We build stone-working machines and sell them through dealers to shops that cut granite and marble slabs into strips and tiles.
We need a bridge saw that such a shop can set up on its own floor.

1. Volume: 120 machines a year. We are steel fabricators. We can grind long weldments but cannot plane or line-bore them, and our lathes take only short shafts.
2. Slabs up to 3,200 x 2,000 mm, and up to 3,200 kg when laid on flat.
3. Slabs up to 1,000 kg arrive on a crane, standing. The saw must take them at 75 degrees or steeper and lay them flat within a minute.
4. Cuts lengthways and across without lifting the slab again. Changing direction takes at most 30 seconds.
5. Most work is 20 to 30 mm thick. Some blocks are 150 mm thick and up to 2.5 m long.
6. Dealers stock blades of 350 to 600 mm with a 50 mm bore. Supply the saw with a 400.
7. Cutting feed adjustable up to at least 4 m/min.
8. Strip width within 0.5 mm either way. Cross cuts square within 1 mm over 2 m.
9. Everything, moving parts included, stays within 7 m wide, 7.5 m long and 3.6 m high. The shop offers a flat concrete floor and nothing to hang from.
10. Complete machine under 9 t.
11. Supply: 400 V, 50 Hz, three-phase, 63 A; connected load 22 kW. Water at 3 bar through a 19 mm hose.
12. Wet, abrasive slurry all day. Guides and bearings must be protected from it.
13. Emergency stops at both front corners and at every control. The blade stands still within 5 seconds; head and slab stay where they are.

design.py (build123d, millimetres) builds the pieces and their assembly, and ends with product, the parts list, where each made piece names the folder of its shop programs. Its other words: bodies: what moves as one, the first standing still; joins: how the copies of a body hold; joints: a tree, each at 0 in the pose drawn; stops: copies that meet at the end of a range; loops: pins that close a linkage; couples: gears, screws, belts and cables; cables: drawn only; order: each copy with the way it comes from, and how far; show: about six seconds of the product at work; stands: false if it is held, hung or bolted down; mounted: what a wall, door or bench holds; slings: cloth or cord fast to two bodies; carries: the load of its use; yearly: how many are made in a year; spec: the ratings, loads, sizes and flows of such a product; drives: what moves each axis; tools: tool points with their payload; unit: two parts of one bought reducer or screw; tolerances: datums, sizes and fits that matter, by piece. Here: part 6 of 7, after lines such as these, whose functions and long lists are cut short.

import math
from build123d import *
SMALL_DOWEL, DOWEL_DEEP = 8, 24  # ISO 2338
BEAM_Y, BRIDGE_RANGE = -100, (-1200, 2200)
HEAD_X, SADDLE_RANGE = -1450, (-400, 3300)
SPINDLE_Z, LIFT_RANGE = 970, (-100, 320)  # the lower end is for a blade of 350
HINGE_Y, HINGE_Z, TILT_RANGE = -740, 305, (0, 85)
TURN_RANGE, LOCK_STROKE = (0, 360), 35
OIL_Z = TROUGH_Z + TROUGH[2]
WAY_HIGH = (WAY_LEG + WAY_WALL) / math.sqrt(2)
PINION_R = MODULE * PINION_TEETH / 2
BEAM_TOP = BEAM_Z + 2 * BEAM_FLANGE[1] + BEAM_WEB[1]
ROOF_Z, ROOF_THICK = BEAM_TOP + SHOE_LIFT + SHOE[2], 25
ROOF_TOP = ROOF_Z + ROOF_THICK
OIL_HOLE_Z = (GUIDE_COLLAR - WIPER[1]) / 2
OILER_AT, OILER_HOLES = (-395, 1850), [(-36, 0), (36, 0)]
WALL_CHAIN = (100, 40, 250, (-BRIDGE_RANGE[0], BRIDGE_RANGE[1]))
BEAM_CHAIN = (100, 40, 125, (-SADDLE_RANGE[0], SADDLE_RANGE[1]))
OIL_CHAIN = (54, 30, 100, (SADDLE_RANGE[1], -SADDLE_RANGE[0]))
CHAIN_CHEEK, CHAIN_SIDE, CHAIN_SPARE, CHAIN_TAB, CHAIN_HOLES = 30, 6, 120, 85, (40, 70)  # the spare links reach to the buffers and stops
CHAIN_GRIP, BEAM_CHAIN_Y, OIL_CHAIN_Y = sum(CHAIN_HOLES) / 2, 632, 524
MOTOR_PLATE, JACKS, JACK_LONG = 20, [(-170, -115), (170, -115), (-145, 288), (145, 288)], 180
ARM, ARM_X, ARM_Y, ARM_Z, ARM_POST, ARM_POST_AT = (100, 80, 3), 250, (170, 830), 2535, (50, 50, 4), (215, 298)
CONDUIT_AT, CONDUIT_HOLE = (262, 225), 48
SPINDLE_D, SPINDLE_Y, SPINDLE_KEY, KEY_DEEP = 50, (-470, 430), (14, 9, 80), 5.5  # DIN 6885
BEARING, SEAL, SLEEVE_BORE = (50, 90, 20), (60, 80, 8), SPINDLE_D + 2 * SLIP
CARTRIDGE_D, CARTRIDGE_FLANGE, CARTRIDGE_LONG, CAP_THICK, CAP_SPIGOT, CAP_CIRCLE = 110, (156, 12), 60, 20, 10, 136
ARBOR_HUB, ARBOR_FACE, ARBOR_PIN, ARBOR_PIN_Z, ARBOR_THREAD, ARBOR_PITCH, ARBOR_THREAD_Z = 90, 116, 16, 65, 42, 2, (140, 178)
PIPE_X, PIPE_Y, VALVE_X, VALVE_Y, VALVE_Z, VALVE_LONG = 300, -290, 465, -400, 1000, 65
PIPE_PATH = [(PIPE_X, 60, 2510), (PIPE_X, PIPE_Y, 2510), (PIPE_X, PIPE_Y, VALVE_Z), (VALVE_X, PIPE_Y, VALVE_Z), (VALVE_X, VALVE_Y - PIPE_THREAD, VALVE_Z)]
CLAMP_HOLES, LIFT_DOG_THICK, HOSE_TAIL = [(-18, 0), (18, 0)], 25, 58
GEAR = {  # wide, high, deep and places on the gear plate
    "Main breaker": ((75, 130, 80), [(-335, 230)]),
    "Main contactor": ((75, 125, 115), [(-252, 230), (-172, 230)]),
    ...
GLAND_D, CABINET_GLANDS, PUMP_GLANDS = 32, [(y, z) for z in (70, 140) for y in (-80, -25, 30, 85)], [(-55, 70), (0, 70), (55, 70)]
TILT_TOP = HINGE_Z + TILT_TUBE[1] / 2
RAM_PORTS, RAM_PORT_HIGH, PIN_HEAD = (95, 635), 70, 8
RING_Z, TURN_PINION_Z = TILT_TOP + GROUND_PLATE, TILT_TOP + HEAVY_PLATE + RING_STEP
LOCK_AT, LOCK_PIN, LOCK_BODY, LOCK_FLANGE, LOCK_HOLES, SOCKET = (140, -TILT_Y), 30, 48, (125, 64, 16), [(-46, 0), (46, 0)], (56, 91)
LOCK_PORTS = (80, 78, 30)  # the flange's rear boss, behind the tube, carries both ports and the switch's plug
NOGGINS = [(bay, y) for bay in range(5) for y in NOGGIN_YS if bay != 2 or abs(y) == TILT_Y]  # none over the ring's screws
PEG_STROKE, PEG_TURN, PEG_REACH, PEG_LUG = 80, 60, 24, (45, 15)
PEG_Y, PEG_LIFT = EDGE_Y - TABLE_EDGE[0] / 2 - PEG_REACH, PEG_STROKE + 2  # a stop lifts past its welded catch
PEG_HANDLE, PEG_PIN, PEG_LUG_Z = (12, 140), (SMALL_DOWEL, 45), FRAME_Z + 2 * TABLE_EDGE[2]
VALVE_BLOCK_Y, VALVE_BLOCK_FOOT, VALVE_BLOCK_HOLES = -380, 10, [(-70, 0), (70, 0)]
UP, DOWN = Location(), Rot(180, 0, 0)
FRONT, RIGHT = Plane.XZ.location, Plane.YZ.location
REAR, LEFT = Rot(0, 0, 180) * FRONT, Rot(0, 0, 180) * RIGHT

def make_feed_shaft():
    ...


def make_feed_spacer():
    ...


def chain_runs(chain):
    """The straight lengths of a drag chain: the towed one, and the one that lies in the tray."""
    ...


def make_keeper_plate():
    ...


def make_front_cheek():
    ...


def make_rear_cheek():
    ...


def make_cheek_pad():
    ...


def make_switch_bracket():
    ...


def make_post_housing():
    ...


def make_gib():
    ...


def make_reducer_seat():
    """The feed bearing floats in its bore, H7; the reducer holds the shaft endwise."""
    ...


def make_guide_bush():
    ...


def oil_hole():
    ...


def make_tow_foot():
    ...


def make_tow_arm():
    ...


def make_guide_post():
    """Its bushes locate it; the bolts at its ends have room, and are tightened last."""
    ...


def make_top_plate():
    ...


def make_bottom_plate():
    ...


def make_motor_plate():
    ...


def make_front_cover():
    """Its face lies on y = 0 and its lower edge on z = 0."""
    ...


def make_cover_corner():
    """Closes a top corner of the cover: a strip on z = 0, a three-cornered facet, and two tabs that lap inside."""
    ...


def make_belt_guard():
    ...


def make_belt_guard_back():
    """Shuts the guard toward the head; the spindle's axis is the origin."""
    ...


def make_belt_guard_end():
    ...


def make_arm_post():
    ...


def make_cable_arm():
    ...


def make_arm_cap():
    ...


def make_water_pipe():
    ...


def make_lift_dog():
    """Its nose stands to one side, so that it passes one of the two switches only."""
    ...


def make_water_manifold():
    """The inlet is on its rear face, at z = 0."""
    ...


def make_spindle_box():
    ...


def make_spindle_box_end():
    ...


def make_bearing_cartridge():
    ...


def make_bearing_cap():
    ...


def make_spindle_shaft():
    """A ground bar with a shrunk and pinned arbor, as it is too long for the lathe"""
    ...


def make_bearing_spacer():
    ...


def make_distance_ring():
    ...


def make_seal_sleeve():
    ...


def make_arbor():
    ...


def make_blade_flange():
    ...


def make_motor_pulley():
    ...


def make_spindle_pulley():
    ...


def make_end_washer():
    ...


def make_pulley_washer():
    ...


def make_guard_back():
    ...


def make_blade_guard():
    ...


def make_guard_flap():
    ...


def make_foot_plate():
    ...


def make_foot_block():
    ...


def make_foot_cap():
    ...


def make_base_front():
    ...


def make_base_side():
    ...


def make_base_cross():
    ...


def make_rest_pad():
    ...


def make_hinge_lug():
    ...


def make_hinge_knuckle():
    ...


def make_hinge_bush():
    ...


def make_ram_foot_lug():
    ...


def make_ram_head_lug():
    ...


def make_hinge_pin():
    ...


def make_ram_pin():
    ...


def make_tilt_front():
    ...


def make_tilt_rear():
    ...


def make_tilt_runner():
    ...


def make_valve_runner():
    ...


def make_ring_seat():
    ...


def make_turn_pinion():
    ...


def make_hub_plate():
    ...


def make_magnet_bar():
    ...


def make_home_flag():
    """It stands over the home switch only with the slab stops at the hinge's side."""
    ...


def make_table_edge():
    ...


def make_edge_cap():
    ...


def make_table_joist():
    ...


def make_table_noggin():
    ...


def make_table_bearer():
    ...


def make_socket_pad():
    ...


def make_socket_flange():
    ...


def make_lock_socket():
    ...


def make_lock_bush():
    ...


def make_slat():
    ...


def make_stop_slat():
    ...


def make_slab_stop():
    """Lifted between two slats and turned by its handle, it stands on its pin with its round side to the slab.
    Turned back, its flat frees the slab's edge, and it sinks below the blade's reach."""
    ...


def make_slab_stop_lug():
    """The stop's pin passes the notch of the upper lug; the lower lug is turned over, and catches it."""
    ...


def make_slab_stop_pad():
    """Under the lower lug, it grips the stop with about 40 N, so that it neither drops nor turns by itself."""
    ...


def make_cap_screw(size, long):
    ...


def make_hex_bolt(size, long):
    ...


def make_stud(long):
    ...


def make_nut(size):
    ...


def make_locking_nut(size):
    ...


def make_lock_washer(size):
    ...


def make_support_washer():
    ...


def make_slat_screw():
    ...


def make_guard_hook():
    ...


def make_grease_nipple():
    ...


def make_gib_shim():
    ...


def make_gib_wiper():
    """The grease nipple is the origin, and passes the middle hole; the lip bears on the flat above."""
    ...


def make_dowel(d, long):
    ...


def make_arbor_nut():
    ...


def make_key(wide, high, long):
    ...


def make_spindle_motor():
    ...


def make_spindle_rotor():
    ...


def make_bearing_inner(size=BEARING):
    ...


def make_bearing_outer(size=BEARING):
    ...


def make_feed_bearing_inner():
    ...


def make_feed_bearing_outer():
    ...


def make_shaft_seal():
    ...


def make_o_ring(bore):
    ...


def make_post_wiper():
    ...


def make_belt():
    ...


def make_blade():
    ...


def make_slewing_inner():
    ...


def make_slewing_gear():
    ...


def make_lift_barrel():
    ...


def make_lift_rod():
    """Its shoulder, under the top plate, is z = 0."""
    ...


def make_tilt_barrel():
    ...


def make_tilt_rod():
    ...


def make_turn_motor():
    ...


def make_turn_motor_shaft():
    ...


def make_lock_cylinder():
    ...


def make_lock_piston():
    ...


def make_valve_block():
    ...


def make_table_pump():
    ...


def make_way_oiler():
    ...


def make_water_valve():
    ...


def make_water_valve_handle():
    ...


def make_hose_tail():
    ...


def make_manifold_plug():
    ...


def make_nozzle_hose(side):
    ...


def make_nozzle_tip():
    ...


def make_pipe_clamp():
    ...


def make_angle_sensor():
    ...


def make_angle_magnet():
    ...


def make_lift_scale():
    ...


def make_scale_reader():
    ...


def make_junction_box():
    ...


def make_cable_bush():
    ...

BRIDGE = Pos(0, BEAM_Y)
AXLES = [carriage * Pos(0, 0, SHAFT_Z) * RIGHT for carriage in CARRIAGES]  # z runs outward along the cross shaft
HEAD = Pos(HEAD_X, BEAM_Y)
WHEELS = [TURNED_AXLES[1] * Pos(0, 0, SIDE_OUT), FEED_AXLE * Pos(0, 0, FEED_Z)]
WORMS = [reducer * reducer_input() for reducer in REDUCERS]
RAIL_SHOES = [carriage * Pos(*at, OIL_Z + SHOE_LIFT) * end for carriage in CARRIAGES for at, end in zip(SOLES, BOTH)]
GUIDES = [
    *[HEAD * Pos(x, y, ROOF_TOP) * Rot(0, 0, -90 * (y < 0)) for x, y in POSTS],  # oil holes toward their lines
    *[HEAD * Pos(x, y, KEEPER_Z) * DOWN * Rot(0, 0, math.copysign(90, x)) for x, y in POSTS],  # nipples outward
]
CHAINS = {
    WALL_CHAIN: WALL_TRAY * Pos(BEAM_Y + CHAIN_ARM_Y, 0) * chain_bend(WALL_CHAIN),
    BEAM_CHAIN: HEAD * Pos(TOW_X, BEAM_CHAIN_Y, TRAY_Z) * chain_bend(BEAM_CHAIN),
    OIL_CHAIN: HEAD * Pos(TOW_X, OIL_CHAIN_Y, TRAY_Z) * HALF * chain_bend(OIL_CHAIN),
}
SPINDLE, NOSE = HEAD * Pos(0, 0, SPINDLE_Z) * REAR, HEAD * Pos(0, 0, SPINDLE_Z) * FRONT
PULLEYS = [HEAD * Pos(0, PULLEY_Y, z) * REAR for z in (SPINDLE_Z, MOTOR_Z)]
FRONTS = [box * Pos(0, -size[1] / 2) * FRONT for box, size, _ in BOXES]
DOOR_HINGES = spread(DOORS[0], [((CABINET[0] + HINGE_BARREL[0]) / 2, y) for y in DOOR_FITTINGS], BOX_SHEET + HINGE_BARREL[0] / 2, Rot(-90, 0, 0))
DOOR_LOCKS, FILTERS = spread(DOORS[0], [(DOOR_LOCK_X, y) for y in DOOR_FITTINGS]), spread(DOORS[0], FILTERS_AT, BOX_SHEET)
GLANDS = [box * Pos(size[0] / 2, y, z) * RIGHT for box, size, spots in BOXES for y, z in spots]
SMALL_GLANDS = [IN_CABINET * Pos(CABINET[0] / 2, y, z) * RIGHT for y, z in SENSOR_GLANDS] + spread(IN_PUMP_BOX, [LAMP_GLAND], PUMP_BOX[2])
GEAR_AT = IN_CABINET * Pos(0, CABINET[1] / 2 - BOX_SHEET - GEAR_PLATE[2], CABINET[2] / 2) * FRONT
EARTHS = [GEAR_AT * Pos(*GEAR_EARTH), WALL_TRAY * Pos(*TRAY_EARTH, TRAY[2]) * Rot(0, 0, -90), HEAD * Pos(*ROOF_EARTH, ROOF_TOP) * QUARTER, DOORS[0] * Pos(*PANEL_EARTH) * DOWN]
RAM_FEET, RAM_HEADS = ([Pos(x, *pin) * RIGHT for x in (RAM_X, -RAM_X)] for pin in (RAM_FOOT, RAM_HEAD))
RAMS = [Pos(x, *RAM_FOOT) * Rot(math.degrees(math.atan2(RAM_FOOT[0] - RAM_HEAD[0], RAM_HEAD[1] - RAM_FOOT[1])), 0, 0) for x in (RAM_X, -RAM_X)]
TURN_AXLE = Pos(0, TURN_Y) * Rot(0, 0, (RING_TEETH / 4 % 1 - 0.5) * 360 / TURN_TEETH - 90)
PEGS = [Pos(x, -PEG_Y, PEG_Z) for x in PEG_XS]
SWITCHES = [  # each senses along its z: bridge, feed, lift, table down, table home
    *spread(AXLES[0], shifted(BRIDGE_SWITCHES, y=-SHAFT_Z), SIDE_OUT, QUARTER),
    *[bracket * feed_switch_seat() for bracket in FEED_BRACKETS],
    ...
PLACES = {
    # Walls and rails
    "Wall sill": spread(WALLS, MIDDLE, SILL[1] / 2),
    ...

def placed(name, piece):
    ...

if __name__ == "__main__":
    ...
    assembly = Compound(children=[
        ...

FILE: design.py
        *placed("Front cheek", make_front_cheek()),  # Front cheek
        *placed("Rear cheek", make_rear_cheek()),  # Rear cheek
        *placed("Cheek pad", make_cheek_pad()),  # Cheek pad
        *placed("Post housing", make_post_housing()),  # Post housing
        *placed("Keeper plate", make_keeper_plate()),  # Keeper plate
        *placed("Saddle dowel", make_dowel(SMALL_DOWEL, 45)),  # Saddle dowel
        *placed("Roof screw", make_cap_screw(12, 50)),  # Roof screw
        *placed("Keeper screw", make_cap_screw(12, 50)),  # Keeper screw
        *placed("Gib shim", make_gib_shim()),  # Gib shim
        *placed("Gib", make_gib()),  # Gib
        *placed("Gib nipple", make_grease_nipple()),  # Gib nipple
        *placed("Gib wiper", make_gib_wiper()),  # Gib wiper
        *placed("Gib wiper screw", make_cap_screw(5, 16)),  # Gib wiper screw
        *placed("Gib screw", make_cap_screw(12, 50)),  # Gib screw
        *placed("Reducer seat", make_reducer_seat()),  # Reducer seat
        *placed("Feed shaft", make_feed_shaft()),  # Feed shaft
        *placed("Support washer", make_support_washer()),  # Support washer
        *placed("Feed bearing inner", make_feed_bearing_inner()),  # Feed bearing inner
        *placed("Feed bearing outer", make_feed_bearing_outer()),  # Feed bearing outer
        *placed("Feed spacer", make_feed_spacer()),  # Feed spacer
        *placed("Guide bush", make_guide_bush()),  # Guide bush
        *placed("Post wiper", make_post_wiper()),  # Post wiper
        *placed("Guide nipple", make_grease_nipple()),  # Guide nipple
        *placed("Lift barrel", make_lift_barrel()),  # Lift barrel
        *placed("Lift barrel screw", make_cap_screw(10, 35)),  # Lift barrel screw
        *placed("Way oiler", make_way_oiler()),  # Way oiler
        *placed("Oiler screw", make_cap_screw(5, 12)),  # Oiler screw
        *placed("Switch bracket", make_switch_bracket()),  # Switch bracket
        *placed("Bracket screw", make_cap_screw(5, 12)),  # Bracket screw
        *placed("Scale reader", make_scale_reader()),  # Scale reader
        *placed("Reader screw", make_cap_screw(5, 40)),  # Reader screw
        *placed("Junction box", make_junction_box()),  # Junction box
        *placed("Junction screw", make_cap_screw(6, 16)),  # Junction screw
        *placed("Tow foot", make_tow_foot()),  # Tow foot
        *placed("Tow arm", make_tow_arm()),  # Tow arm
        *placed("Tow screw", make_cap_screw(10, 35)),  # Tow screw
        *placed("Guide post", make_guide_post()),  # Guide post
        *placed("Top plate", make_top_plate()),  # Top plate
        *placed("Bottom plate", make_bottom_plate()),  # Bottom plate
        *placed("Post bolt", make_hex_bolt(20, 60)),  # Post bolt
        *placed("Lift rod", make_lift_rod()),  # Lift rod
        *placed("Lift rod nut", make_locking_nut(20)),  # Lift rod nut
        *placed("Lift scale", make_lift_scale()),  # Lift scale
        *placed("Scale screw", make_cap_screw(8, 45)),  # Scale screw
        *placed("Jack stud", make_stud(JACK_LONG)),  # Jack stud
        *placed("Jack nut", make_nut(20)),  # Jack nut
        *placed("Motor plate", make_motor_plate()),  # Motor plate
        *placed("Spindle motor", make_spindle_motor()),  # Spindle motor
        *placed("Spindle rotor", make_spindle_rotor()),  # Spindle rotor
        *placed("Motor bolt", make_hex_bolt(12, 55)),  # Motor bolt

        *placed("Motor nut", make_locking_nut(12)),  # Motor nut
        *placed("Motor pulley", make_motor_pulley()),  # Motor pulley
        *placed("Belt", make_belt()),  # Belt
        *placed("Belt guard back", make_belt_guard_back()),  # Belt guard back
        *placed("Belt back screw", make_cap_screw(8, 12)),  # Belt back screw
        *placed("Belt guard", make_belt_guard()),  # Belt guard
        *placed("Belt guard end", make_belt_guard_end()),  # Belt guard end
        *placed("Belt guard screw", make_cap_screw(8, 16)),  # Belt guard screw
        *placed("Front cover", make_front_cover()),  # Front cover
        *placed("Cover corner", make_cover_corner()),  # Cover corner
        *placed("Cover screw", make_cap_screw(8, 16)),  # Cover screw
        *placed("Arm post", make_arm_post()),  # Arm post
        *placed("Cable arm", make_cable_arm()),  # Cable arm
        *placed("Arm cap", make_arm_cap()),  # Arm cap
        *placed("Cable bush", make_cable_bush()),  # Cable bush
        *placed("Water pipe", make_water_pipe()),  # Water pipe
        *placed("Hose tail", make_hose_tail()),  # Hose tail
        *placed("Pipe clamp", make_pipe_clamp()),  # Pipe clamp
        *placed("Pipe clamp screw", make_cap_screw(6, 80)),  # Pipe clamp screw
        *placed("Lift dog", make_lift_dog()),  # Lift dog
        *placed("Lift dog screw", make_cap_screw(8, 20)),  # Lift dog screw
        *placed("Water valve", make_water_valve()),  # Water valve
        *placed("Water valve handle", make_water_valve_handle()),  # Water valve handle
        *placed("Water manifold", make_water_manifold()),  # Water manifold
        *placed("Manifold plug", make_manifold_plug()),  # Manifold plug
        *placed("Nozzle hose", make_nozzle_hose(-1)),  # Nozzle hose
        *placed("Rear nozzle hose", make_nozzle_hose(1)),  # Rear nozzle hose
        *placed("Nozzle tip", make_nozzle_tip()),  # Nozzle tip
        *placed("Spindle box", make_spindle_box()),  # Spindle box
        *placed("Spindle box end", make_spindle_box_end()),  # Spindle box end
        *placed("Bearing cartridge", make_bearing_cartridge()),  # Bearing cartridge
        *placed("Bearing cap", make_bearing_cap()),  # Bearing cap
        *placed("Cartridge O-ring", make_o_ring(CARTRIDGE_D)),  # Cartridge O-ring
        *placed("Cap O-ring", make_o_ring(BEARING[1])),  # Cap O-ring
        *placed("Cap screw", make_cap_screw(8, 45)),  # Cap screw
        *placed("Shaft seal", make_shaft_seal()),  # Shaft seal
        *placed("Distance ring", make_distance_ring()),  # Distance ring
        *placed("Nose bearing outer", make_bearing_outer()),  # Nose bearing outer
        *placed("Nose bearing inner", make_bearing_inner()),  # Nose bearing inner
        *placed("Tail bearing outer", make_bearing_outer()),  # Tail bearing outer
        *placed("Tail bearing inner", make_bearing_inner()),  # Tail bearing inner
        *placed("Spindle shaft", make_spindle_shaft()),  # Spindle shaft
        *placed("Bearing spacer", make_bearing_spacer()),  # Bearing spacer
        *placed("Seal sleeve", make_seal_sleeve()),  # Seal sleeve
        *placed("Spindle key", make_key(*SPINDLE_KEY)),  # Spindle key
        *placed("Spindle pulley", make_spindle_pulley()),  # Spindle pulley
        *placed("Pulley washer", make_pulley_washer()),  # Pulley washer
        *placed("Pulley lock washer", make_lock_washer(16)),  # Pulley lock washer
        *placed("Pulley screw", make_hex_bolt(16, 35)),  # Pulley screw
        *placed("End washer", make_end_washer()),  # End washer
        *placed("End lock washer", make_lock_washer(12)),  # End lock washer
        *placed("End screw", make_hex_bolt(12, 30)),  # End screw
        *placed("Arbor", make_arbor()),  # Arbor
        *placed("Arbor pin", make_dowel(ARBOR_PIN, 80)),  # Arbor pin
        *placed("Blade", make_blade()),  # Blade
        *placed("Blade flange", make_blade_flange()),  # Blade flange
        *placed("Arbor nut", make_arbor_nut()),  # Arbor nut
        *placed("Guard back", make_guard_back()),  # Guard back
        *placed("Guard back screw", make_cap_screw(10, 25)),  # Guard back screw
        *placed("Blade guard", make_blade_guard()),  # Blade guard
        *placed("Guard hook", make_guard_hook()),  # Guard hook
        *placed("Guard screw", make_cap_screw(8, 20)),  # Guard screw
        *placed("Guard flap", make_guard_flap()),  # Guard flap
        *placed("Flap screw", make_cap_screw(5, 12)),  # Flap screw
        *placed("Foot plate", make_foot_plate()),  # Foot plate
        *placed("Foot jack", make_hex_bolt(20, 45)),  # Foot jack
        *placed("Foot block", make_foot_block()),  # Foot block
        *placed("Foot cap", make_foot_cap()),  # Foot cap
        *placed("Base front", make_base_front()),  # Base front
        *placed("Base side", make_base_side()),  # Base side
        *placed("Base cross", make_base_cross()),  # Base cross
        *placed("Rest pad", make_rest_pad()),  # Rest pad
        *placed("Hinge lug", make_hinge_lug()),  # Hinge lug
        *placed("Ram foot lug", make_ram_foot_lug()),  # Ram foot lug
        *placed("Hinge pin", make_hinge_pin()),  # Hinge pin
        *placed("Hinge nipple", make_grease_nipple()),  # Hinge nipple
        *placed("Ram pin", make_ram_pin()),  # Ram pin
        *placed("Ram nipple", make_grease_nipple()),  # Ram nipple
        *placed("Tilt barrel", make_tilt_barrel()),  # Tilt barrel
        *placed("Tilt rod", make_tilt_rod()),  # Tilt rod
        *placed("Table pump", make_table_pump()),  # Table pump
        *placed("Tilt front", make_tilt_front()),  # Tilt front
        *placed("Tilt rear", make_tilt_rear()),  # Tilt rear
        *placed("Tilt runner", make_tilt_runner()),  # Tilt runner
        *placed("Valve runner", make_valve_runner()),  # Valve runner
        *placed("Hinge knuckle", make_hinge_knuckle()),  # Hinge knuckle
        *placed("Hinge bush", make_hinge_bush()),  # Hinge bush
        *placed("Ram head lug", make_ram_head_lug()),  # Ram head lug
        *placed("Ring seat", make_ring_seat()),  # Ring seat
        *placed("Slewing inner", make_slewing_inner()),  # Slewing inner
        *placed("Ring screw", make_cap_screw(16, 90)),  # Ring screw
        *placed("Turn motor", make_turn_motor()),  # Turn motor
        *placed("Turn motor screw", make_cap_screw(12, 40)),  # Turn motor screw
        *placed("Lock cylinder", make_lock_cylinder()),  # Lock cylinder
        *placed("Lock screw", make_cap_screw(8, 16)),  # Lock screw
        *placed("Angle sensor", make_angle_sensor()),  # Angle sensor
        *placed("Angle sensor screw", make_cap_screw(5, 12)),  # Angle sensor screw
        *placed("Valve block", make_valve_block()),  # Valve block
        *placed("Valve block screw", make_cap_screw(8, 20)),  # Valve block screw
        *placed("Lock piston", make_lock_piston()),  # Lock piston
        *placed("Turn motor shaft", make_turn_motor_shaft()),  # Turn motor shaft
        *placed("Turn pinion", make_turn_pinion()),  # Turn pinion
        *placed("Slewing gear", make_slewing_gear()),  # Slewing gear
        *placed("Hub plate", make_hub_plate()),  # Hub plate
        *placed("Hub screw", make_cap_screw(16, 55)),  # Hub screw
        *placed("Magnet bar", make_magnet_bar()),  # Magnet bar
        *placed("Home flag", make_home_flag()),  # Home flag
        *placed("Angle magnet", make_angle_magnet()),  # Angle magnet
        *placed("Table edge", make_table_edge()),  # Table edge
        *placed("Edge cap", make_edge_cap()),  # Edge cap
        *placed("Table joist", make_table_joist()),  # Table joist
        *placed("Table noggin", make_table_noggin()),  # Table noggin
        *placed("Table bearer", make_table_bearer()),  # Table bearer
        *placed("Socket pad", make_socket_pad()),  # Socket pad
        *placed("Socket flange", make_socket_flange()),  # Socket flange
        *placed("Socket screw", make_cap_screw(12, 25)),  # Socket screw
        *placed("Lock socket", make_lock_socket()),  # Lock socket
        *placed("Lock bush", make_lock_bush()),  # Lock bush
        *placed("Slab stop lug", make_slab_stop_lug()),  # Slab stop lug
        *placed("Slab stop pad", make_slab_stop_pad()),  # Slab stop pad
        *placed("Stop pad screw", make_cap_screw(5, 16)),  # Stop pad screw
        *placed("Slat", make_slat()),  # Slat
        *placed("Stop slat", make_stop_slat()),  # Stop slat
        *placed("Slat screw", make_slat_screw()),  # Slat screw
        *placed("Slab stop", make_slab_stop()),  # Slab stop
        *placed("Slab stop handle", make_dowel(*PEG_HANDLE)),  # Slab stop handle
        *placed("Slab stop pin", make_dowel(*PEG_PIN)),  # Slab stop pin
    ])


# ======== The product


def each(*pieces):
    """The copies of pieces; a list of copies passes through."""
    return [copy for piece in pieces for copy in (piece if isinstance(piece, list) else some(piece, *range(1, len(PLACES[piece]) + 1)))]


def some(piece, *numbers):
    return [f"{piece}-{n}" for n in numbers]


def share(piece, k, of=2):
    """The k-th of equal shares of a piece's copies."""
    count = len(PLACES[piece]) // of
    return each(piece)[k * count : (k + 1) * count]


def run(first, last):
    """The copies of all pieces from one to another in PLACES."""
    names = list(PLACES)
    return each(*names[names.index(first) : names.index(last) + 1])


def place_of(copy):
    piece, _, number = copy.rpartition("-")
    return PLACES[piece][int(number) - 1]


def point(frame, *at):
    return [round(v, 3) for v in (frame * Pos(*at) if at else frame).position]


def heading(frame):
    return [round(v, 5) + 0.0 for v in Plane(frame).z_dir]


def joined(how, base, *pieces):
    """Joins each piece to the base, sharing the copies of the one evenly among those of the other."""
    bases, joins = each(base), []
    for copies in map(each, pieces):
        count = max(len(copies), len(bases))
        joins += [[copies[k * len(copies) // count], bases[k * len(bases) // count], how] for k in range(count)]
    return joins


def welded(base, *pieces):
    return joined("weld", base, *pieces)


def pressed(base, *pieces):
    return joined("press", base, *pieces)


SHAFT_END, PULLEY_END = ("End washer", "End lock washer", "End screw"), ("Pulley washer", "Pulley lock washer", "Pulley screw")
ABOVE, BELOW, AHEAD, BEHIND, EAST, WEST = [0, 0, 1], [0, 0, -1], [0, -1, 0], [0, 1, 0], [1, 0, 0], [-1, 0, 0]


def put(way, *pieces, travel=400):
    """One step for each piece, all from one way."""
    return [{"put": each(piece), "from": way, "travel": travel} for piece in pieces]


def fit(*pieces, travel=120):
    """Each copy comes along its own axis, as a screw does."""
    steps = []
    for copies in map(each, pieces):
        ways = {copy: tuple(heading(place_of(copy))) for copy in copies}
        steps += [{"put": [c for c in copies if ways[c] == way], "from": list(way), "travel": travel} for way in dict.fromkeys(ways.values())]
    return steps


def lead(piece, *moves):
    return [{"put": each(piece), "path": [list(move) for move in moves]}]


def group(name, way, travel, *steps):
    return [{"group": name, "steps": sum(steps, [])}, {"put": [f"@{name}"], "from": way, "travel": travel}]


def wall_order(k):
    ways = (EAST, WEST) if k == 0 else (WEST, EAST)
    faces = [put(way, *[share(piece, 2 * k + n, 4) for piece in ("Wall panel", "Pocket panel", "Long skirt", "Short skirt", "Skirt gusset", "Anchor lug")]) for n, way in enumerate(ways)]
    ribs = [put(way, share("Rail rib", 2 * k + n, 4)) for n, way in enumerate(ways)]
    frame, bed = [share(p, k) for p in ("Wall sill", "Wall post", "Wall cap", "Rail pad")], [share(p, k) for p in ("Rail foot", "Rail web", "Rail trough", "Rail way", "Rack carrier", "Rail end", "Buffer post")]
    return [
        *group(f"wall {k + 1}", ABOVE, 400, put(ABOVE, *frame), fit(share("Wall end", k), share("Station plate", k)), *faces, put(EAST, share("Lifting pocket", k), *["Wall tray"][k:])),
        *fit(share("Rail stud", k), share("Rail shim", k)),
        *group(f"rail {k + 1}", ABOVE, 400, put(ABOVE, *bed), *ribs, put(EAST, *["Rail flag"][k:])),
        *[step for piece in ("Rail jack", "Rail washer", "Rail nut") for n, way in enumerate(ways[::-1]) for step in lead(share(piece, k)[n::2], (0, 0, 60), [300 * v for v in way])],
        *fit(share("Rack", k, 3), share("Rack screw", k, 3), share("Rail buffer", k), share("Plug ring", k), share("Drain plug", k)),
    ]


def shoe_order(k):
    """A shoe gets its liner, and on the rails its wiper, before it is screwed on."""
    wiper = fit(share("Way wiper", k, 4), share("Wiper screw", k, 4)) if k < len(RAIL_SHOES) else []
    return group(f"shoe {k + 1}", BELOW, 400, put(BELOW, share("Way shoe", k, 8), share("Way liner", k, 8)), wiper) + fit(share("Shoe screw", k, 8))


def shaft_bearing(*numbers):
    return some("Shaft bearing", *numbers) + some("Shaft bearing ring", *numbers)


def carriage_order(k):
    out, back, (side, top) = (EAST, WEST)[k], (WEST, EAST)[k], (("Encoder side", "Right top"), ("Drive side", "Left top"))[k]
    return group(
        f"carriage {k + 1}", out, 400,
        put(back, side, share("Carriage bulkhead", k), share("Carriage sole", k), share("Inner side", k)),
        put(ABOVE, top, share("Carriage end", k), share("Carriage flange", k), share("Plinth", k), share("Plinth cap", k), travel=600),
        put(out, *["Chain arm"][k:]),
        [] if k else fit(shaft_bearing(3), share("Shaft bearing screw", 2, 3), travel=400),
        shoe_order(2 * k),
        shoe_order(2 * k + 1),
    )


def gearmotor(k, *pieces):
    return [copy for piece in pieces for copy in share(piece, k)]


def switches(*numbers):
    """Proximity switches, and their screws."""
    return some("Proximity switch", *numbers), [screw for n in numbers for screw in share("Switch screw", n - 1, len(SWITCHES))]


def gearmotor_order(k):
    return [
        *put(BEHIND, gearmotor(k, "Reducer housing", "Reducer wheel", "Reducer worm", "Travel motor", "Travel rotor")),
        *fit(share("Travel motor screw", k), travel=30),
        *group(f"adapter {k + 1}", (EAST, BELOW)[k], 100, fit(share("Adapter flange", k), share("Adapter neck", k))),
        *fit(share("Adapter screw", k)),
    ]


def aside(name, ways, travel, *pieces):
    """Like groups, one for each way that they come from; each is built from that way too."""
    return [step for k, way in enumerate(ways) for step in group(f"{name} {k + 1}", way, travel, put(way, *[share(piece, k, len(ways)) for piece in pieces]))]


def enclosure_order(name, nuts, *inside):
    clinched = lead(nuts, [20 * v for v in heading(place_of(nuts[0]))], (0, 0, 800))
    return group(name.lower(), ABOVE, 400, put(ABOVE, f"{name} shell"), clinched, put(BELOW, f"{name} floor"), *inside, put(ABOVE, f"{name} roof"))


def pin_order(pins, *ends):
    return lead(pins, (100, 0, 0), (0, 0, 400)) + fit(*[some(piece, *ends) for piece in SHAFT_END], travel=60)


ORDER = [
    *wall_order(0),
    *wall_order(1),
    *fit("Supply box", "Supply box screw", "Isolator", "Stop station", "Pendant cradle", "Station screw"),
    *lead("Pendant", (0, 0, 16), (0, -300, 0)),
    *fit("Station stop button", "Pendant button"),
    *group("table base", ABOVE, 400, put(ABOVE, ["Base cross-1"], "Base side", "Foot block", "Base front", "Foot cap", "Rest pad", "Hinge lug", "Ram foot lug"), put(BELOW, "Foot plate")),
    *fit("Foot jack", *switches(7), "Table pump"),
    *put(ABOVE, each("Tilt barrel", "Tilt rod")),
    *pin_order(share("Ram pin", 0), 4, 5),
    *group(
        "tilt frame", ABOVE, 600,
        put(BEHIND, "Tilt front", "Ram head lug", "Tilt runner", "Valve runner", "Tilt rear"),
        put(ABOVE, "Hinge knuckle", "Ring seat", each("Lock cylinder", "Lock piston")),
        put(BELOW, each("Turn motor", "Turn motor shaft")),
        fit("Turn motor screw", "Lock screw", "Hinge bush", "Valve block", "Valve block screw", "Angle sensor", "Angle sensor screw", *switches(8)),
    ),
    *pin_order("Hinge pin", 2, 3),
    *fit("Hinge nipple", travel=30),
    *pin_order(share("Ram pin", 1), 6, 7),
    *fit("Ram nipple", travel=30),
    *fit(each("Slewing inner", "Slewing gear"), "Ring screw", "Turn pinion", *[some(piece, 1) for piece in SHAFT_END]),
    *group(
        "table top", ABOVE, 600,
        put(BEHIND, share("Table edge", 0), "Table joist", share("Table edge", 1)),
        put(BELOW, "Table noggin", "Edge cap", "Socket pad", "Hub plate", "Table bearer", some("Slab stop lug", 2, 4), some("Slab stop lug", 1, 3)),
        put(ABOVE, "Magnet bar"),
        put(BELOW, "Home flag", "Angle magnet", "Slab stop pad", "Stop pad screw", "Slab stop"),
        fit("Slab stop pin", "Slab stop handle"),
        aside("socket", [BELOW] * 4, 200, "Socket flange", "Lock socket", "Lock bush"),
        fit("Socket screw"),
    ),
    *fit("Hub screw", "Slat", "Stop slat", "Slat screw", travel=200),
    *group(
        "bridge", ABOVE, 800,
        put(ABOVE, share("Beam flange", 0), "Beam bulkhead", "Front web", "Rear web"),
        put(ABOVE, share("Beam flange", 1), "Rack riser", "Beam way", "Oil dam", "Lower band", "Upper band", "Beam end", travel=600),
        put(BELOW, "Gib way"),
        fit(shaft_bearing(1, 2), each("Shaft bearing screw")[:4]),
        carriage_order(0),
        carriage_order(1),
        fit("Beam dowel", "Beam bolt"),
        put(BELOW, some("Pinion", 1, 2), "Shaft coupling"),
        put(EAST, "Cross shaft", travel=6000),
        fit(share("Feed shaft", 1), some("Pinion pin", 1, 2), "Coupling pin", share("Reducer key", 0), travel=250),
        fit("Collar screw", travel=20),
        group("bridge gearmotor", WEST, 400, gearmotor_order(0)),
        fit(share("Reducer screw", 0), share("Adapter dowel", 0), each("Encoder", "Encoder hub"), "Encoder screw", travel=70),
    ),
    *put(ABOVE, share("Rack", 2, 3), share("Rack screw", 2, 3), travel=100),
    *put(AHEAD, "Front rail bellows", travel=2500),
    *put(BEHIND, "Rear rail bellows", travel=2500),
    *put(AHEAD, "Dog strip", "Strip screw", share("Feed dog", 0), "Saddle stop", "Stop screw", travel=70),
    *group("long dog", AHEAD, 70, put(AHEAD, "Dog link", share("Feed dog", 1))),
    *fit("Feed dog screw", "Rail bellows screw", "Rail bellows end screw", travel=30),
    *group(
        "saddle", ABOVE, 800,
        put(ABOVE, "Saddle roof", "Reducer seat"),
        *[shoe_order(n) for n in range(4, 8)],
        group("front cheek", BELOW, 400, put(AHEAD, "Front cheek", share("Post housing", 0), "Cheek pad")),
        group("rear cheek", BELOW, 400, put(BEHIND, "Rear cheek", share("Post housing", 1))),
        fit(share("Saddle dowel", 0), "Roof screw", share("Guide bush", 0), share("Post wiper", 0)),
    ),
    *group("keeper", BELOW, 200, put(ABOVE, "Keeper plate", "Gib shim", "Gib"), fit("Gib screw", share("Guide bush", 1), share("Post wiper", 1), "Guide nipple", "Gib nipple", "Gib wiper", "Gib wiper screw")),
    *fit(share("Saddle dowel", 1), "Keeper screw", "Right bellows", "Left bellows", "Bellows end screw", "Bellows saddle screw"),
    *group(
        "feed drive", ABOVE, 400,
        gearmotor_order(1),
        group(
            "feed shaft", BELOW, 400,
            put(BELOW, share("Feed shaft", 0), "Support washer", share("Pinion", 2, 3)),
            fit(share("Pinion pin", 2, 3), each("Feed bearing inner", "Feed bearing outer"), "Feed spacer", share("Reducer key", 1), travel=300),
        ),
        fit(*[some(piece, 8) for piece in SHAFT_END]),
    ),
    *fit(share("Reducer screw", 1), share("Adapter dowel", 1), each("Lift barrel", "Lift rod"), "Lift barrel screw", "Junction box", "Junction screw", "Scale reader", "Reader screw", travel=700),
    *fit("Way oiler", "Oiler screw", *switches(1, 2, 5, 6)),
    *group("left feed switch", WEST, 30, fit(share("Switch bracket", 0), *switches(3))),
    *group("right feed switch", EAST, 30, fit(share("Switch bracket", 1), *switches(4))),
    *fit("Bracket screw", travel=30),
    *put(ABOVE, "Guide post", travel=1300),
    *group(
        "spindle unit", BELOW, 100,
        put(BELOW, "Bottom plate", "Spindle box", "Spindle box end"),
        group("nose cartridge", AHEAD, 120, put(BEHIND, share("Bearing cartridge", 0), share("Cartridge O-ring", 0))),
        group("tail cartridge", BEHIND, 120, put(AHEAD, share("Bearing cartridge", 1), share("Cartridge O-ring", 1))),
        group("spindle shaft", AHEAD, 1000, put(AHEAD, "Spindle shaft", *[some("Nose bearing inner", n) + some("Nose bearing outer", n) for n in (2, 1)]), put(BEHIND, "Bearing spacer", travel=900)),
        fit(each("Tail bearing inner", "Tail bearing outer"), "Distance ring", "Seal sleeve", travel=250),
        group("nose cap", AHEAD, 200, fit(share("Bearing cap", 0), some("Shaft seal", 1)), put(AHEAD, some("Shaft seal", 2)), put(BEHIND, share("Cap O-ring", 0))),
        group("tail cap", BEHIND, 200, fit(share("Bearing cap", 1), some("Shaft seal", 3)), put(AHEAD, share("Cap O-ring", 1))),
        fit("Cap screw", "Arbor", "Arbor pin", "Spindle key", travel=200),
    ),
    *fit(share("Post bolt", 0)),
    *group("top plate", ABOVE, 800, put(ABOVE, "Top plate", "Arm post", "Cable arm", "Arm cap"), put(BELOW, "Lift scale"), fit("Scale screw", "Jack stud", share("Jack nut", 0), "Cable bush")),
    *fit(share("Post bolt", 1), "Lift rod nut"),
    *group("main motor", ABOVE, 600, put(ABOVE, "Motor plate", each("Spindle motor", "Spindle rotor")), fit("Motor bolt"), fit("Motor nut", travel=16)),
    *lead(some("Jack nut", 5, 6), (0, 0, 70), (0, -400, 0)),
    *lead(some("Jack nut", 7, 8), (0, 0, 70), (0, 400, 0)),
    *fit("Belt guard back", "Belt back screw", "Spindle pulley", "Motor pulley", *PULLEY_END, travel=150),
    {"put": each("Belt"), "in_place": "wound"},  # it is endless, and is laid on with the motor lowered
    *group("belt guard", BEHIND, 200, put(BEHIND, "Belt guard", "Belt guard end")),
    *group("front cover", AHEAD, 400, put(BEHIND, "Front cover", "Cover corner")),
    *fit("Belt guard screw", "Cover screw"),
    *group("tray", BEHIND, 1500, put(ABOVE, "Beam tray", "Tray bracket")),
    *fit("Tray screw"),
    *group("tow arm", BEHIND, 600, put(BEHIND, "Tow foot", "Tow arm")),
    *fit("Tow screw", "Chain bracket", "Oil chain bracket", "Chain screw"),
    *put(ABOVE, "Guard back"),
    *fit("Guard back screw", "Blade", "Blade flange", "Arbor nut", travel=200),
    {"group": "guard", "steps": fit("Blade guard", "Guard hook", "Guard flap", "Flap screw")},
    *lead(["@guard"], (0, 0, 55), (0, -300, 0)),
    *fit("Guard screw", share("Pipe clamp", 0), travel=200),
    *group(
        "water line", EAST, 600,
        put(AHEAD, "Water pipe", each("Water valve", "Water valve handle"), "Water manifold"),
        put(WEST, each("Nozzle hose", "Rear nozzle hose", "Nozzle tip")),
        put(BEHIND, "Lift dog"),
        fit("Manifold plug", "Hose tail", "Lift dog screw"),
    ),
    *put(EAST, share("Pipe clamp", 1), "Pipe clamp screw"),
    *group("shield", ABOVE, 800, put(ABOVE, "Splash shield", "Shield wing", travel=700), fit(some("Clinch nut", 1, 2, 3), "Shield fringe", "Fringe screw", travel=300)),
    *fit("Shield screw", "Line laser", "Laser screw"),
    *enclosure_order("Cabinet", each("Hinge nut"), put(ABOVE, "Gear plate", travel=800), put(EAST, "Cabinet sill")),
    *enclosure_order("Pump box", share("Panel nut", 0)),
    *enclosure_order("Console", share("Panel nut", 1), put(AHEAD, "Console sill")),
    *fit("Cable gland", "Small gland", "Vent plug"),
    *lead("Plinth screw", (0, 0, 40), (400, 0, 0)),
    *lead("Console screw", (0, 0, 50), (30, 0, 0), (0, -300, 0)),
    *lead(each("Gland nut")[:-1] + each("Small gland nut")[:-1], (0, -80, 0), (400, 0, 0)),
    *lead(each("Gland nut")[-1:], (-80, 0, 0), (0, -300, 0)),
    *lead(each("Small gland nut")[-1:], (0, 0, -40), (400, 0, 0)),
    *lead(some("Clinch nut", 7, 8), (0, 0, -30), (0, 60, 0), (400, 0, 0)),
    *put(EAST, "Lift pump", each(*GEAR), "Switchgear screw", "Board standoff", "Relay board", "Board screw"),
    *fit("Lift pump screw", "Work lamp", "Lamp screw", each("Earth lug")[:3], each("Earth screw")[:3]),
    *fit("Door gasket", "Console gasket"),
    {"group": "cabinet door", "steps": [
        *put(EAST, "Cabinet panel", each("Door hinge leaf", "Door hinge")),
        *put(WEST, each("Door lock", "Door lock cam")),
        *fit("Door nut", "Door lock nut", "Filter fan", "Air filter", "Filter screw", some("Earth lug", 4), some("Earth screw", 4), "Lead clip"),
    ]},
    *lead(["@cabinet door"], (0, 20, 0), (300, 0, 0)),
    *fit("Hinge screw", travel=30),
    *group("console panel", AHEAD, 200, fit("Console panel", some("Clinch nut", 4, 5), "Touch screen", "Screen screw", "Push button", "Stop button", "Button nut")),
    *group("pump box door", EAST, 200, fit("Pump box rear panel", some("Clinch nut", 6), "Panel knob")),
    *fit("Pump box front panel", "Panel screw"),
]

JOINS = [  # MIG fillets, and TIG on stainless; the seams round the oil baths and the spindle box are unbroken
    *welded("Wall sill", "Wall post", "Wall end", "Wall panel", "Pocket panel", "Long skirt", "Skirt gusset", "Anchor lug"),
    *welded("Short skirt", [gusset for k, gusset in enumerate(each("Skirt gusset")) if k % 8 in (0, 1, 6, 7)]),
    *welded("Long skirt", [gusset for k, gusset in enumerate(each("Skirt gusset")) if k % 8 in (2, 3, 4, 5)]),
    *welded("Wall cap", "Wall post", "Wall end", "Wall panel", "Pocket panel", "Rail pad"),
    *welded("Pocket panel", "Lifting pocket"),
    *welded(share("Wall cap", 0), "Wall tray"),
    *welded(some("Wall end", 1, 4), "Station plate"),
    *welded("Rail web", "Rail foot", "Rail trough", "Rail rib"),
    *welded("Rail trough", "Rail way", "Rack carrier", "Rail end"),
    *welded("Rail end", "Buffer post"),
    *welded(share("Rail trough", 0), "Rail flag"),
    *welded("Beam flange", "Front web", "Rear web"),
    *welded(share("Beam flange", 0), "Beam bulkhead", "Beam end", "Gib way"),
    *welded(share("Beam flange", 1), "Rack riser", "Beam way", "Oil dam", "Upper band"),
    *[seam for dam in each("Oil dam") for seam in welded([dam], "Beam way", "Upper band")],
    *welded(each("Front web", "Rear web"), "Lower band", "Upper band"),
    *welded("Beam end", "Front web", "Rear web", "Oil dam"),
    *welded(each("Encoder side", "Drive side"), "Carriage bulkhead", "Carriage sole", "Carriage end", each("Right top", "Left top")),
    *welded("Inner side", "Carriage bulkhead", "Carriage end", "Carriage flange", each("Right top", "Left top")),
    *welded("Plinth", "Plinth cap", each("Right top", "Left top")),
    *welded("Dog link", share("Feed dog", 1)),
    *welded("Beam tray", "Tray bracket"),
    *welded("Encoder side", "Chain arm"),
    *welded("Tow foot", "Tow arm"),
    *welded("Adapter flange", "Adapter neck"),
    *welded("Splash shield", "Shield wing"),
    *welded("Cabinet shell", "Cabinet floor", "Cabinet roof", "Gear plate"),
    *welded(each("Cabinet floor", "Cabinet roof", "Console floor", "Console roof"), each("Cabinet sill", "Console sill")),
    *welded("Cabinet panel", "Door hinge leaf"),
    *welded("Pump box shell", "Pump box floor", "Pump box roof"),
    *welded("Console shell", "Console floor", "Console roof", "Console sill"),
    *welded("Saddle roof", "Reducer seat"),
    *welded(each("Front cheek", "Rear cheek"), "Post housing"),
    *welded("Front cheek", "Cheek pad"),
    *welded("Spindle box", "Bottom plate", "Spindle box end"),
    *welded("Arm post", "Top plate", "Cable arm"),
    *welded("Cable arm", "Arm cap"),
    *welded("Belt guard", "Belt guard end"),
    *welded("Front cover", "Cover corner"),
    *welded("Foot block", "Foot plate", "Foot cap", "Base front", some("Base side", 1, 2, 1, 2)),
    *welded("Base cross", "Base side", "Ram foot lug"),
    *welded(share("Foot cap", 0), "Hinge lug"),
    *welded(share("Foot cap", 1), "Rest pad"),
    *welded("Tilt front", "Tilt runner", "Valve runner", "Hinge knuckle", "Ram head lug"),
    *welded("Tilt rear", "Tilt runner", "Valve runner"),
    *welded("Ring seat", some("Tilt runner", 2, 3)),
    *welded("Table joist", share("Table edge", 0), share("Table edge", 1)),
    *welded("Table edge", "Edge cap"),
    *welded("Table noggin", *[some("Table joist", *[bay + side for bay, _ in NOGGINS]) for side in (1, 2)]),
    *welded(each("Table joist")[1:-1], share("Table bearer", 0), share("Table bearer", 1)),
    *welded("Hub plate", some("Table joist", 3, 4), "Table bearer"),
    *welded("Socket pad", some("Table noggin", 9, 13, 10, 6)),
    *welded("Socket flange", "Lock socket"),
    *welded("Magnet bar", "Hub plate", "Home flag"),
    *welded(share("Table edge", 0), "Slab stop lug"),
    *joined("glue", "Way shoe", "Way liner"),
    *joined("glue", "Cabinet shell", "Door gasket"),
    *joined("glue", "Cabinet panel", "Lead clip"),
    *joined("rests", "Pendant cradle", "Pendant"),
    *pressed(each("Saddle roof", "Keeper plate"), "Saddle dowel"),
    *pressed(each("Drive side", "Reducer seat"), "Adapter dowel"),
    *pressed("Slab stop", "Slab stop handle", "Slab stop pin"),
    *pressed("Guide bush", each("Saddle roof", "Keeper plate"), "Post wiper"),
    *pressed("Hinge knuckle", "Hinge bush"),
    *pressed("Lock socket", "Lock bush"),
    *pressed("Cable arm", "Cable bush"),  # its lip snaps behind the wall
    *pressed("Pump box shell", "Vent plug"),
    *pressed("Panel nut", each("Pump box shell", "Console shell")),
    *pressed("Door nut", "Cabinet panel"),
    *pressed("Hinge nut", "Cabinet shell"),
    *pressed("Clinch nut", some("Splash shield", 1, 1, 1) + some("Console panel", 1, 1) + each("Pump box rear panel", "Pump box roof", "Pump box roof")),
    *pressed("Carriage flange", "Beam dowel"),
    *pressed("Pinion", "Pinion pin"),
    *pressed("Shaft coupling", "Coupling pin"),
    *pressed(share("Feed shaft", 0), "Feed bearing inner"),
    *pressed("Spindle shaft", "Nose bearing inner", "Tail bearing inner", "Arbor", "Arbor pin"),
    *pressed("Shaft seal", some("Bearing cap", 1, 1, 2)),
    *joined("clamp", "Cross shaft", "Encoder hub"),
]

TOLERANCES = {
    "together": [  # each pair is set and bolted, its dowel holes are drilled and reamed through both, and it is marked as a pair
        *[[flat, side] for flat in ("Saddle roof", "Keeper plate") for side in ("Front cheek", "Rear cheek")],
        *[["Adapter flange", seat] for seat in ("Drive side", "Reducer seat")],
    ],
}


def shaft_end(*numbers):
    return [copy for piece in SHAFT_END for copy in some(piece, *numbers)]


def chain_end(*ends):
    return [copy for k in ends for copy in (each("Chain bracket", "Oil chain bracket")[k], *share("Chain screw", k, 6))]


def earth(*numbers):
    return some("Earth lug", *numbers) + some("Earth screw", *numbers)


SLAB_STOPS, DOOR_LATCHES = ("left slab stop", "right slab stop"), ("lower door lock", "upper door lock")
STATORS = ("Reducer housing", "Adapter flange", "Adapter neck", "Adapter screw", "Adapter dowel", "Reducer screw", "Travel motor", "Travel motor screw")
BODIES = {
    "frame": run("Wall sill", "Rack carrier"),
    "bridge": each(
        run("Beam flange", "Wiper screw"), run("Front rail bellows", "Fringe screw"), "Bellows end screw", run("Plinth", "Switchgear screw"), run("Relay board", "Laser screw"),
        "Shaft bearing", "Shaft bearing screw", "Encoder", "Encoder screw", chain_end(0, 3, 5), earth(1),
        gearmotor(0, *STATORS, "Way shoe", "Way liner", "Shoe screw"), share("Rack", 2, 3), share("Rack screw", 2, 3), *switches(1, 2),
    ),
    "cross shaft": each(
        "Cross shaft", "Encoder hub", "Shaft bearing ring", "Collar screw", "Shaft coupling", "Coupling pin", share("Feed shaft", 1),
        some("Pinion", 1, 2), some("Pinion pin", 1, 2), gearmotor(0, "Reducer wheel", "Reducer key"),
    ),
    "bridge rotor": gearmotor(0, "Travel rotor", "Reducer worm"),
    "saddle": each(
        run("Saddle roof", "Reducer seat"), run("Guide bush", "Tow screw"), "Right bellows", "Left bellows", "Bellows saddle screw",
        "Feed bearing outer", chain_end(2, 4), earth(3),
        gearmotor(1, *STATORS, "Way shoe", "Way liner", "Shoe screw"), *switches(3, 4, 5, 6),
    ),
    "feed shaft": each(
        share("Feed shaft", 0), "Support washer", "Feed bearing inner", "Feed spacer", shaft_end(8),
        some("Pinion", 3), some("Pinion pin", 3), gearmotor(1, "Reducer wheel", "Reducer key"),
    ),
    "feed rotor": gearmotor(1, "Travel rotor", "Reducer worm"),
    "slide": each(run("Guide post", "Spindle motor"), "Motor bolt", "Motor nut", run("Belt", "Water valve"), run("Water manifold", "Nose bearing outer"), "Tail bearing outer", run("Guard back", "Flap screw")),
    "spindle": each("Nose bearing inner", run("Tail bearing inner", "Spindle pulley"), run("Arbor", "Arbor nut"), *[share(piece, 0) for piece in PULLEY_END]),
    "spindle rotor": each("Spindle rotor", "Motor pulley", *[share(piece, 1) for piece in PULLEY_END]),
    "valve handle": each("Water valve handle"),
    "tilt frame": each(run("Tilt front", "Valve block screw"), share("Ram pin", 1), share("Ram nipple", 1), shaft_end(6, 7), *switches(8)),
    "table": run("Slewing gear", "Slat screw"),
    "turn shaft": each("Turn motor shaft", "Turn pinion", shaft_end(1)),
    "lock piston": each("Lock piston"),
    **{name: [f"{piece}-{n}" for piece in ("Slab stop", "Slab stop handle", "Slab stop pin")] for n, name in enumerate(SLAB_STOPS, 1)},
    "cabinet door": each(run("Cabinet panel", "Door lock nut"), earth(4)),
    **{name: share("Door lock cam", k) for k, name in enumerate(DOOR_LATCHES)},
    **{f"{side} {part}": share(f"Tilt {part}", k) for k, side in enumerate(("right", "left")) for part in ("barrel", "rod")},
}


def joint(name, kind, on, moves, frame, travel=None, **more):
    """A joint along the z of a frame."""
    return {"name": name, "type": kind, "on": on, "moves": moves, "at": point(frame), "axis": heading(frame), **({"range": list(travel)} if travel else {}), **more}


def slab_stops(motion, value):
    return {f"{name}.{motion}": value for name in SLAB_STOPS}


PARKED = {"bridge": BRIDGE_RANGE[1], "lift": LIFT_RANGE[1]}
JOINTS = [
    joint("bridge", "slide", "frame", "bridge", BRIDGE * Pos(0, 0, OIL_Z + WAY_HIGH) * REAR, BRIDGE_RANGE, lifts_off=True),
    joint("cross shaft", "hinge", "bridge", "cross shaft", AXLES[0]),
    joint("bridge rotor", "hinge", "bridge", "bridge rotor", WORMS[0]),
    joint("saddle", "slide", "bridge", "saddle", HEAD * Pos(0, 0, BEAM_TOP + WAY_HIGH) * RIGHT, SADDLE_RANGE),
    joint("feed shaft", "hinge", "saddle", "feed shaft", WHEELS[1]),
    joint("feed rotor", "hinge", "saddle", "feed rotor", WORMS[1]),
    joint("lift", "slide", "saddle", "slide", HEAD * Pos(0, 0, ROOF_Z), LIFT_RANGE),
    joint("spindle", "hinge", "slide", "spindle", SPINDLE),
    joint("spindle rotor", "hinge", "slide", "spindle rotor", PULLEYS[1]),
    joint("water valve", "hinge", "slide", "valve handle", place_of("Water valve handle-1"), (0, 90), holds_by=each("Water valve", "Water valve handle")),
    joint("table tilt", "hinge", "frame", "tilt frame", Pos(0, HINGE_Y, HINGE_Z) * RIGHT, TILT_RANGE, after=PARKED),
    joint("table lock", "slide", "tilt frame", "lock piston", Pos(*LOCK_AT, TILT_TOP), (-LOCK_STROKE, 0)),
    joint("table turn", "hinge", "tilt frame", "table", Pos(0, 0, RING_Z), TURN_RANGE, after={"table lock": -LOCK_STROKE}),
    joint("turn shaft", "hinge", "tilt frame", "turn shaft", TURN_AXLE * Pos(0, 0, TILT_TOP)),
    *[
        joint(name, "turn-slide", "table", name, peg, range={"slide": [0, PEG_LIFT], "turn": [-PEG_TURN, 0]}, after={f"{name}.slide": PEG_STROKE}, holds_by=[pad, stop])
        for name, peg, pad, stop in zip(SLAB_STOPS, PEGS, each("Slab stop pad"), each("Slab stop"))
    ],
    joint("cabinet door", "hinge", "bridge", "cabinet door", DOOR_HINGES[0], (0, 90), after=dict.fromkeys(DOOR_LATCHES, 90), holds_by="hand"),
    *[joint(name, "hinge", "cabinet door", name, DOOR_LOCKS[k], (0, 90), holds_by=share("Door lock", k) + share("Door lock cam", k)) for k, name in enumerate(DOOR_LATCHES)],
    *[joint(f"{side} ram swing", "hinge", "frame", f"{side} barrel", foot) for side, foot in zip(("right", "left"), RAM_FEET)],
    *[joint(f"{side} ram", "slide", f"{side} barrel", f"{side} rod", ram) for side, ram in zip(("right", "left"), RAMS)],
]
RACK_RATIO = math.degrees(1 / PINION_R)  # degrees of a pinion for each millimetre


def spots(frame, *corners):
    return [(frame * Pos(*corner)).position for corner in corners]


def cable(d, *legs, finish="black rubber"):
    """Each leg is a body and the corners of a run that lies on it; between two legs the cable hangs free."""
    through = []
    for body, corners in legs:
        ways = [(b - a).normalized() for a, b in zip(corners, corners[1:])]
        stations = [(corners[0], ways[0])]
        for corner, before, after in zip(corners[1:], ways, ways[1:]):
            reach = CABLE_BEND * d * math.tan(math.radians(before.get_angle(after)) / 2)
            stations += [(corner - before * reach, before), (corner + after * reach, after)]
        through += [[body, [round(v, 1) for v in at], [round(v, 3) for v in way]] for at, way in [*stations, (corners[-1], ways[-1])]]
    return {"d": d, "finish": finish, "through": through}


def from_cabinet(k, out):
    """From the terminal rail through the cabinet's k-th gland, and so far out behind it."""
    gland = (GLANDS[: len(CABINET_GLANDS)] + SMALL_GLANDS)[k]
    terminal = {3: (260, -245, 23), 7: (300, -235, 23)}.get(k, (200 - 35 * k, -220, 45))  # two glands face the rail's end
    return spots(GEAR_AT, terminal) + spots(gland, (0, 0, -120), (0, 0, out))


def in_chain(chain, lane):
    """The corners of a run through a drag chain: those up to the middle of its bend, and those beyond."""
    _, high, radius, _ = chain
    end, facet = chain_runs(chain)[1] + CHAIN_TAB, radius * math.tan(math.pi / 8)
    lying = [(end + 130, lane, LANE_Z - high / 2 - radius), (end + 20, lane, -radius), (-facet, lane, -radius), (-radius, lane, -facet), (-radius, lane, -8)]
    return spots(CHAINS[chain], *lying), spots(CHAINS[chain], (-radius, lane, 8), (-radius, lane, facet), (-facet, lane, radius))


def chain_links(chain, lies_on, towed_by):
    (wide, high, radius, _), (towed, lying) = chain, chain_runs(chain)
    stations = [
        (lies_on, lying - CHAIN_CHEEK, -radius, LEFT), (lies_on, 0, -radius, LEFT), (lies_on, -radius, 0, UP),
        (towed_by, 0, radius, RIGHT), (towed_by, towed - CHAIN_CHEEK, radius, RIGHT),
    ]
    return [
        {"d": high, "finish": "black plastic", "through": [[body, point(CHAINS[chain], x, y, z), heading(CHAINS[chain] * way)] for body, x, z, way in stations]}
        for y in ((high - wide) / 2, (wide - high) / 2)
    ]


def wall_loop(d, k, lane):
    """From the supply box, through the chain that follows the bridge, into the cabinet."""
    inside, (lying, towed) = from_cabinet(k, 140 + 40 * k)[::-1], in_chain(WALL_CHAIN, lane)
    x, _, z = towed[-1]
    return cable(d, ("frame", spots(UP, (x, SUPPLY_FRONT, WALL_LANE_Z)) + lying), ("bridge", towed + spots(UP, (x, inside[0].Y, z), (x, inside[0].Y, z + 150)) + inside))


def into_tray(k, lane):
    """From the cabinet down into a lane of the beam's tray."""
    start = from_cabinet(k, 190 - 30 * (k % 4))
    return start + spots(UP, (start[-1].X, start[-1].Y, 1800), (2450, start[-1].Y, 1800)) + spots(BRIDGE, (2250, lane, 1720), (2050, lane, BEAM_LANE_Z))

def beam_loop(d, k, lane, x):
    """From the cabinet, through the chain that follows the saddle and along the tow arm, to the junction box."""
    (lying, towed), y, roof = in_chain(BEAM_CHAIN, lane), BEAM_CHAIN_Y + lane, ROOF_TOP + 30
    arm = towed[-1].Z
    towed += spots(HEAD, (x, y, arm), (x, 330, arm), (x, 260, roof), (x - 40, 170, roof), (x - 200, 160, roof), (x - 260, 100, roof))
    return cable(d, ("bridge", into_tray(k, y) + lying), ("saddle", towed))


def lift_hose(k):
    lying, towed = in_chain(OIL_CHAIN, 12 - 24 * k)
    lane, arm, x, z = towed[-1].Y - BEAM_Y, towed[-1].Z, 225 - 18 * k, ROOF_TOP + 75 + 20 * k
    start = spots(GLANDS[len(CABINET_GLANDS) + k], (0, 0, -135), (0, 0, 90 + 30 * k))
    fixed = start + spots(UP, (-2430, start[1].Y, start[1].Z)) + spots(BRIDGE, (-2430, start[1].Y, 1700), (-2400, lane, 1680), (-2250, lane, BEAM_LANE_Z))
    return cable(16, ("bridge", fixed + lying), ("saddle", towed + spots(HEAD, (x, lane, arm), (x, 345, arm), (x, 345, z), (x, -190, z), (30, -190, z))))


def conduit():
    """From the junction box up to the cable arm, in a bow that the rising slide draws out."""
    bow = spots(HEAD, (80, -40, 1976), (250, -40, 1976), (525, -330, 2000), (465, -200, 2190))
    return cable(40, ("saddle", bow), ("slide", spots(HEAD, (300, 130, 2375), (*CONDUIT_AT, 2405), (*CONDUIT_AT, ARM_Z - 20))))


def water_hose():
    """From the site's tap, through both chains and a hanging loop, to the pipe on the slide."""
    wall, beam = in_chain(WALL_CHAIN, -28), in_chain(BEAM_CHAIN, 28)
    (x, _, z), lane, arm = wall[1][-1], beam[1][-1].Y - BEAM_Y, beam[1][-1].Z
    return cable(
        25,
        ("frame", spots(UP, (3160, 2300, FLOOR_Z), (3080, 1300, FLOOR_Z), (2975, 1300, WALL_LANE_Z), (2975, SUPPLY_FRONT, WALL_LANE_Z)) + wall[0]),
        ("bridge", wall[1] + spots(UP, (x, 900, z), (2760, 900, 1720), (2450, 900, 1720)) + spots(BRIDGE, (2250, lane, 1700), (2050, lane, BEAM_LANE_Z)) + beam[0]),
        ("saddle", beam[1] + spots(HEAD, (345, lane, arm), (345, 455, arm), (345, 455, 1560))),
        ("slide", spots(HEAD, (246, 340, 1560), (246, 340, 2000), (285, 310, 2230), (PIPE_X, 200, PIPE_PATH[0][2])) + spots(place_of("Hose tail-1"), (0, 0, HOSE_TAIL))),
    )


def oil_line(k, y, *corners):
    """From the oiler, over the saddle's roof, into the k-th guide bush."""
    x, z = OILER_AT[0] + 28, ROOF_TOP + OIL_HOLE_Z
    rise = [(x, y, 1895), (x + 35, y, 1895), (x + 35, y, z)]
    return cable(4, ("saddle", spots(HEAD, *rise, *[(*at, z) for at in corners]) + spots(GUIDES[k] * oil_hole(), (0, 0, -5))), finish="white plastic")


def earth_wire(k, *corners):
    body = ("bridge", "frame", "saddle")[k]
    return cable(4, (body, spots(EARTHS[k], (0, 20, 3), (0, 38, 3)) + list(corners)), finish="green rubber")


def carriage_lead(d, k, *corners):
    """From the cabinet forward along the outside of the right carriage."""
    start, z = from_cabinet(k, 70), 1810 - 14 * (k - 7)
    down = spots(UP, (2830, start[-1].Y, start[-1].Z), (2830, start[-1].Y, z))
    return cable(d, ("bridge", start + down + spots(BRIDGE, (2775, 480, z), (2775, corners[0][1], z), *corners)))


def from_table_pump(x, *corners):
    """From the table's valves down to the floor."""
    return spots(UP, (x, 2086, 290), (x, 1900, 290), (x, 1800, FLOOR_Z), (corners[0][0], 1100, FLOOR_Z), *corners)


def station_lead(d, gland, x, *corners):
    """From a station down to the floor, and out past the wall's end as far as x."""
    start = gland.position
    return cable(d, ("frame", [start, *spots(UP, (start.X, start.Y, FLOOR_Z), (x, start.Y, FLOOR_Z), *corners)]))


def door_lead(d, y, *ends, finish="blue rubber"):
    """From the terminal rail to the cabinet's door, by a loop beside the hinges, under height y, that lets it open fully."""
    fixed = spots(GEAR_AT, (290 - d, -195, 25), (290 - d, -160, 25)) + spots(FRONTS[0], *[(DOOR_LOOP_X, y - drop, -back) for drop, back in DOOR_LOOP])
    return cable(d, ("bridge", fixed), ("cabinet door", list(ends)), finish=finish)


def under_tilt_frame(d, z, y, *corners):
    """From the valve block, down and in under the runners."""
    side = VALVE_BLOCK_Y + math.copysign(52, y - VALVE_BLOCK_Y)
    return cable(d, ("tilt frame", spots(UP, (848, side, z), (848, y, z), (848, y, 215), (corners[0][0], y, 215), *corners)))


def lock_line(d, z, y, aside):
    x, port = LOCK_AT[0] + aside, TILT_TOP + LOCK_FLANGE[2] - LOCK_PORTS[2] / 2
    return under_tilt_frame(d, z, y, (x, y, port), (x, LOCK_AT[1] + LOCK_PORTS[1], port))


def ram_hose(k, port):
    side, s = (("right", 1), ("left", -1))[k]
    floor = [[(150 * s, 275, FLOOR_Z), (230 * s, 275, FLOOR_Z)], [(110 * s, -60, FLOOR_Z), (330 * s, -60, FLOOR_Z), (330 * s, -200, FLOOR_Z)]][port]
    return cable(16, ("frame", from_table_pump(420 + s * (30 - 20 * port), *floor)), (f"{side} barrel", spots(RAMS[k], (-70 * s, 55, RAM_PORTS[port]), (-16 * s, 55, RAM_PORTS[port]))))


def tilt_loop(d, x, y, z):
    """Out at the base's right side, and round to the valve block on the tilt frame, in a bow that the rising table draws out."""
    fixed = from_table_pump(x + 190, (x, 0, FLOOR_Z), (x + 20, y + 40, z), (760, y, z))
    high = HINGE_Z + math.sqrt(45**2 - (y - VALVE_BLOCK_Y) ** 2)
    back = y + TILT_BOW + (y - VALVE_BLOCK_Y)  # the loops fan out
    sag, bight = spots(UP, (1020, back - 100, 90), (1040, back - 80, 90)), spots(UP, (1130, back, 205), (1130, back, 235))
    port = spots(UP, (915, y, high + 7), (885, y, high))
    return cable(d, ("frame", fixed), ("frame", sag), ("tilt frame", bight), ("tilt frame", port))
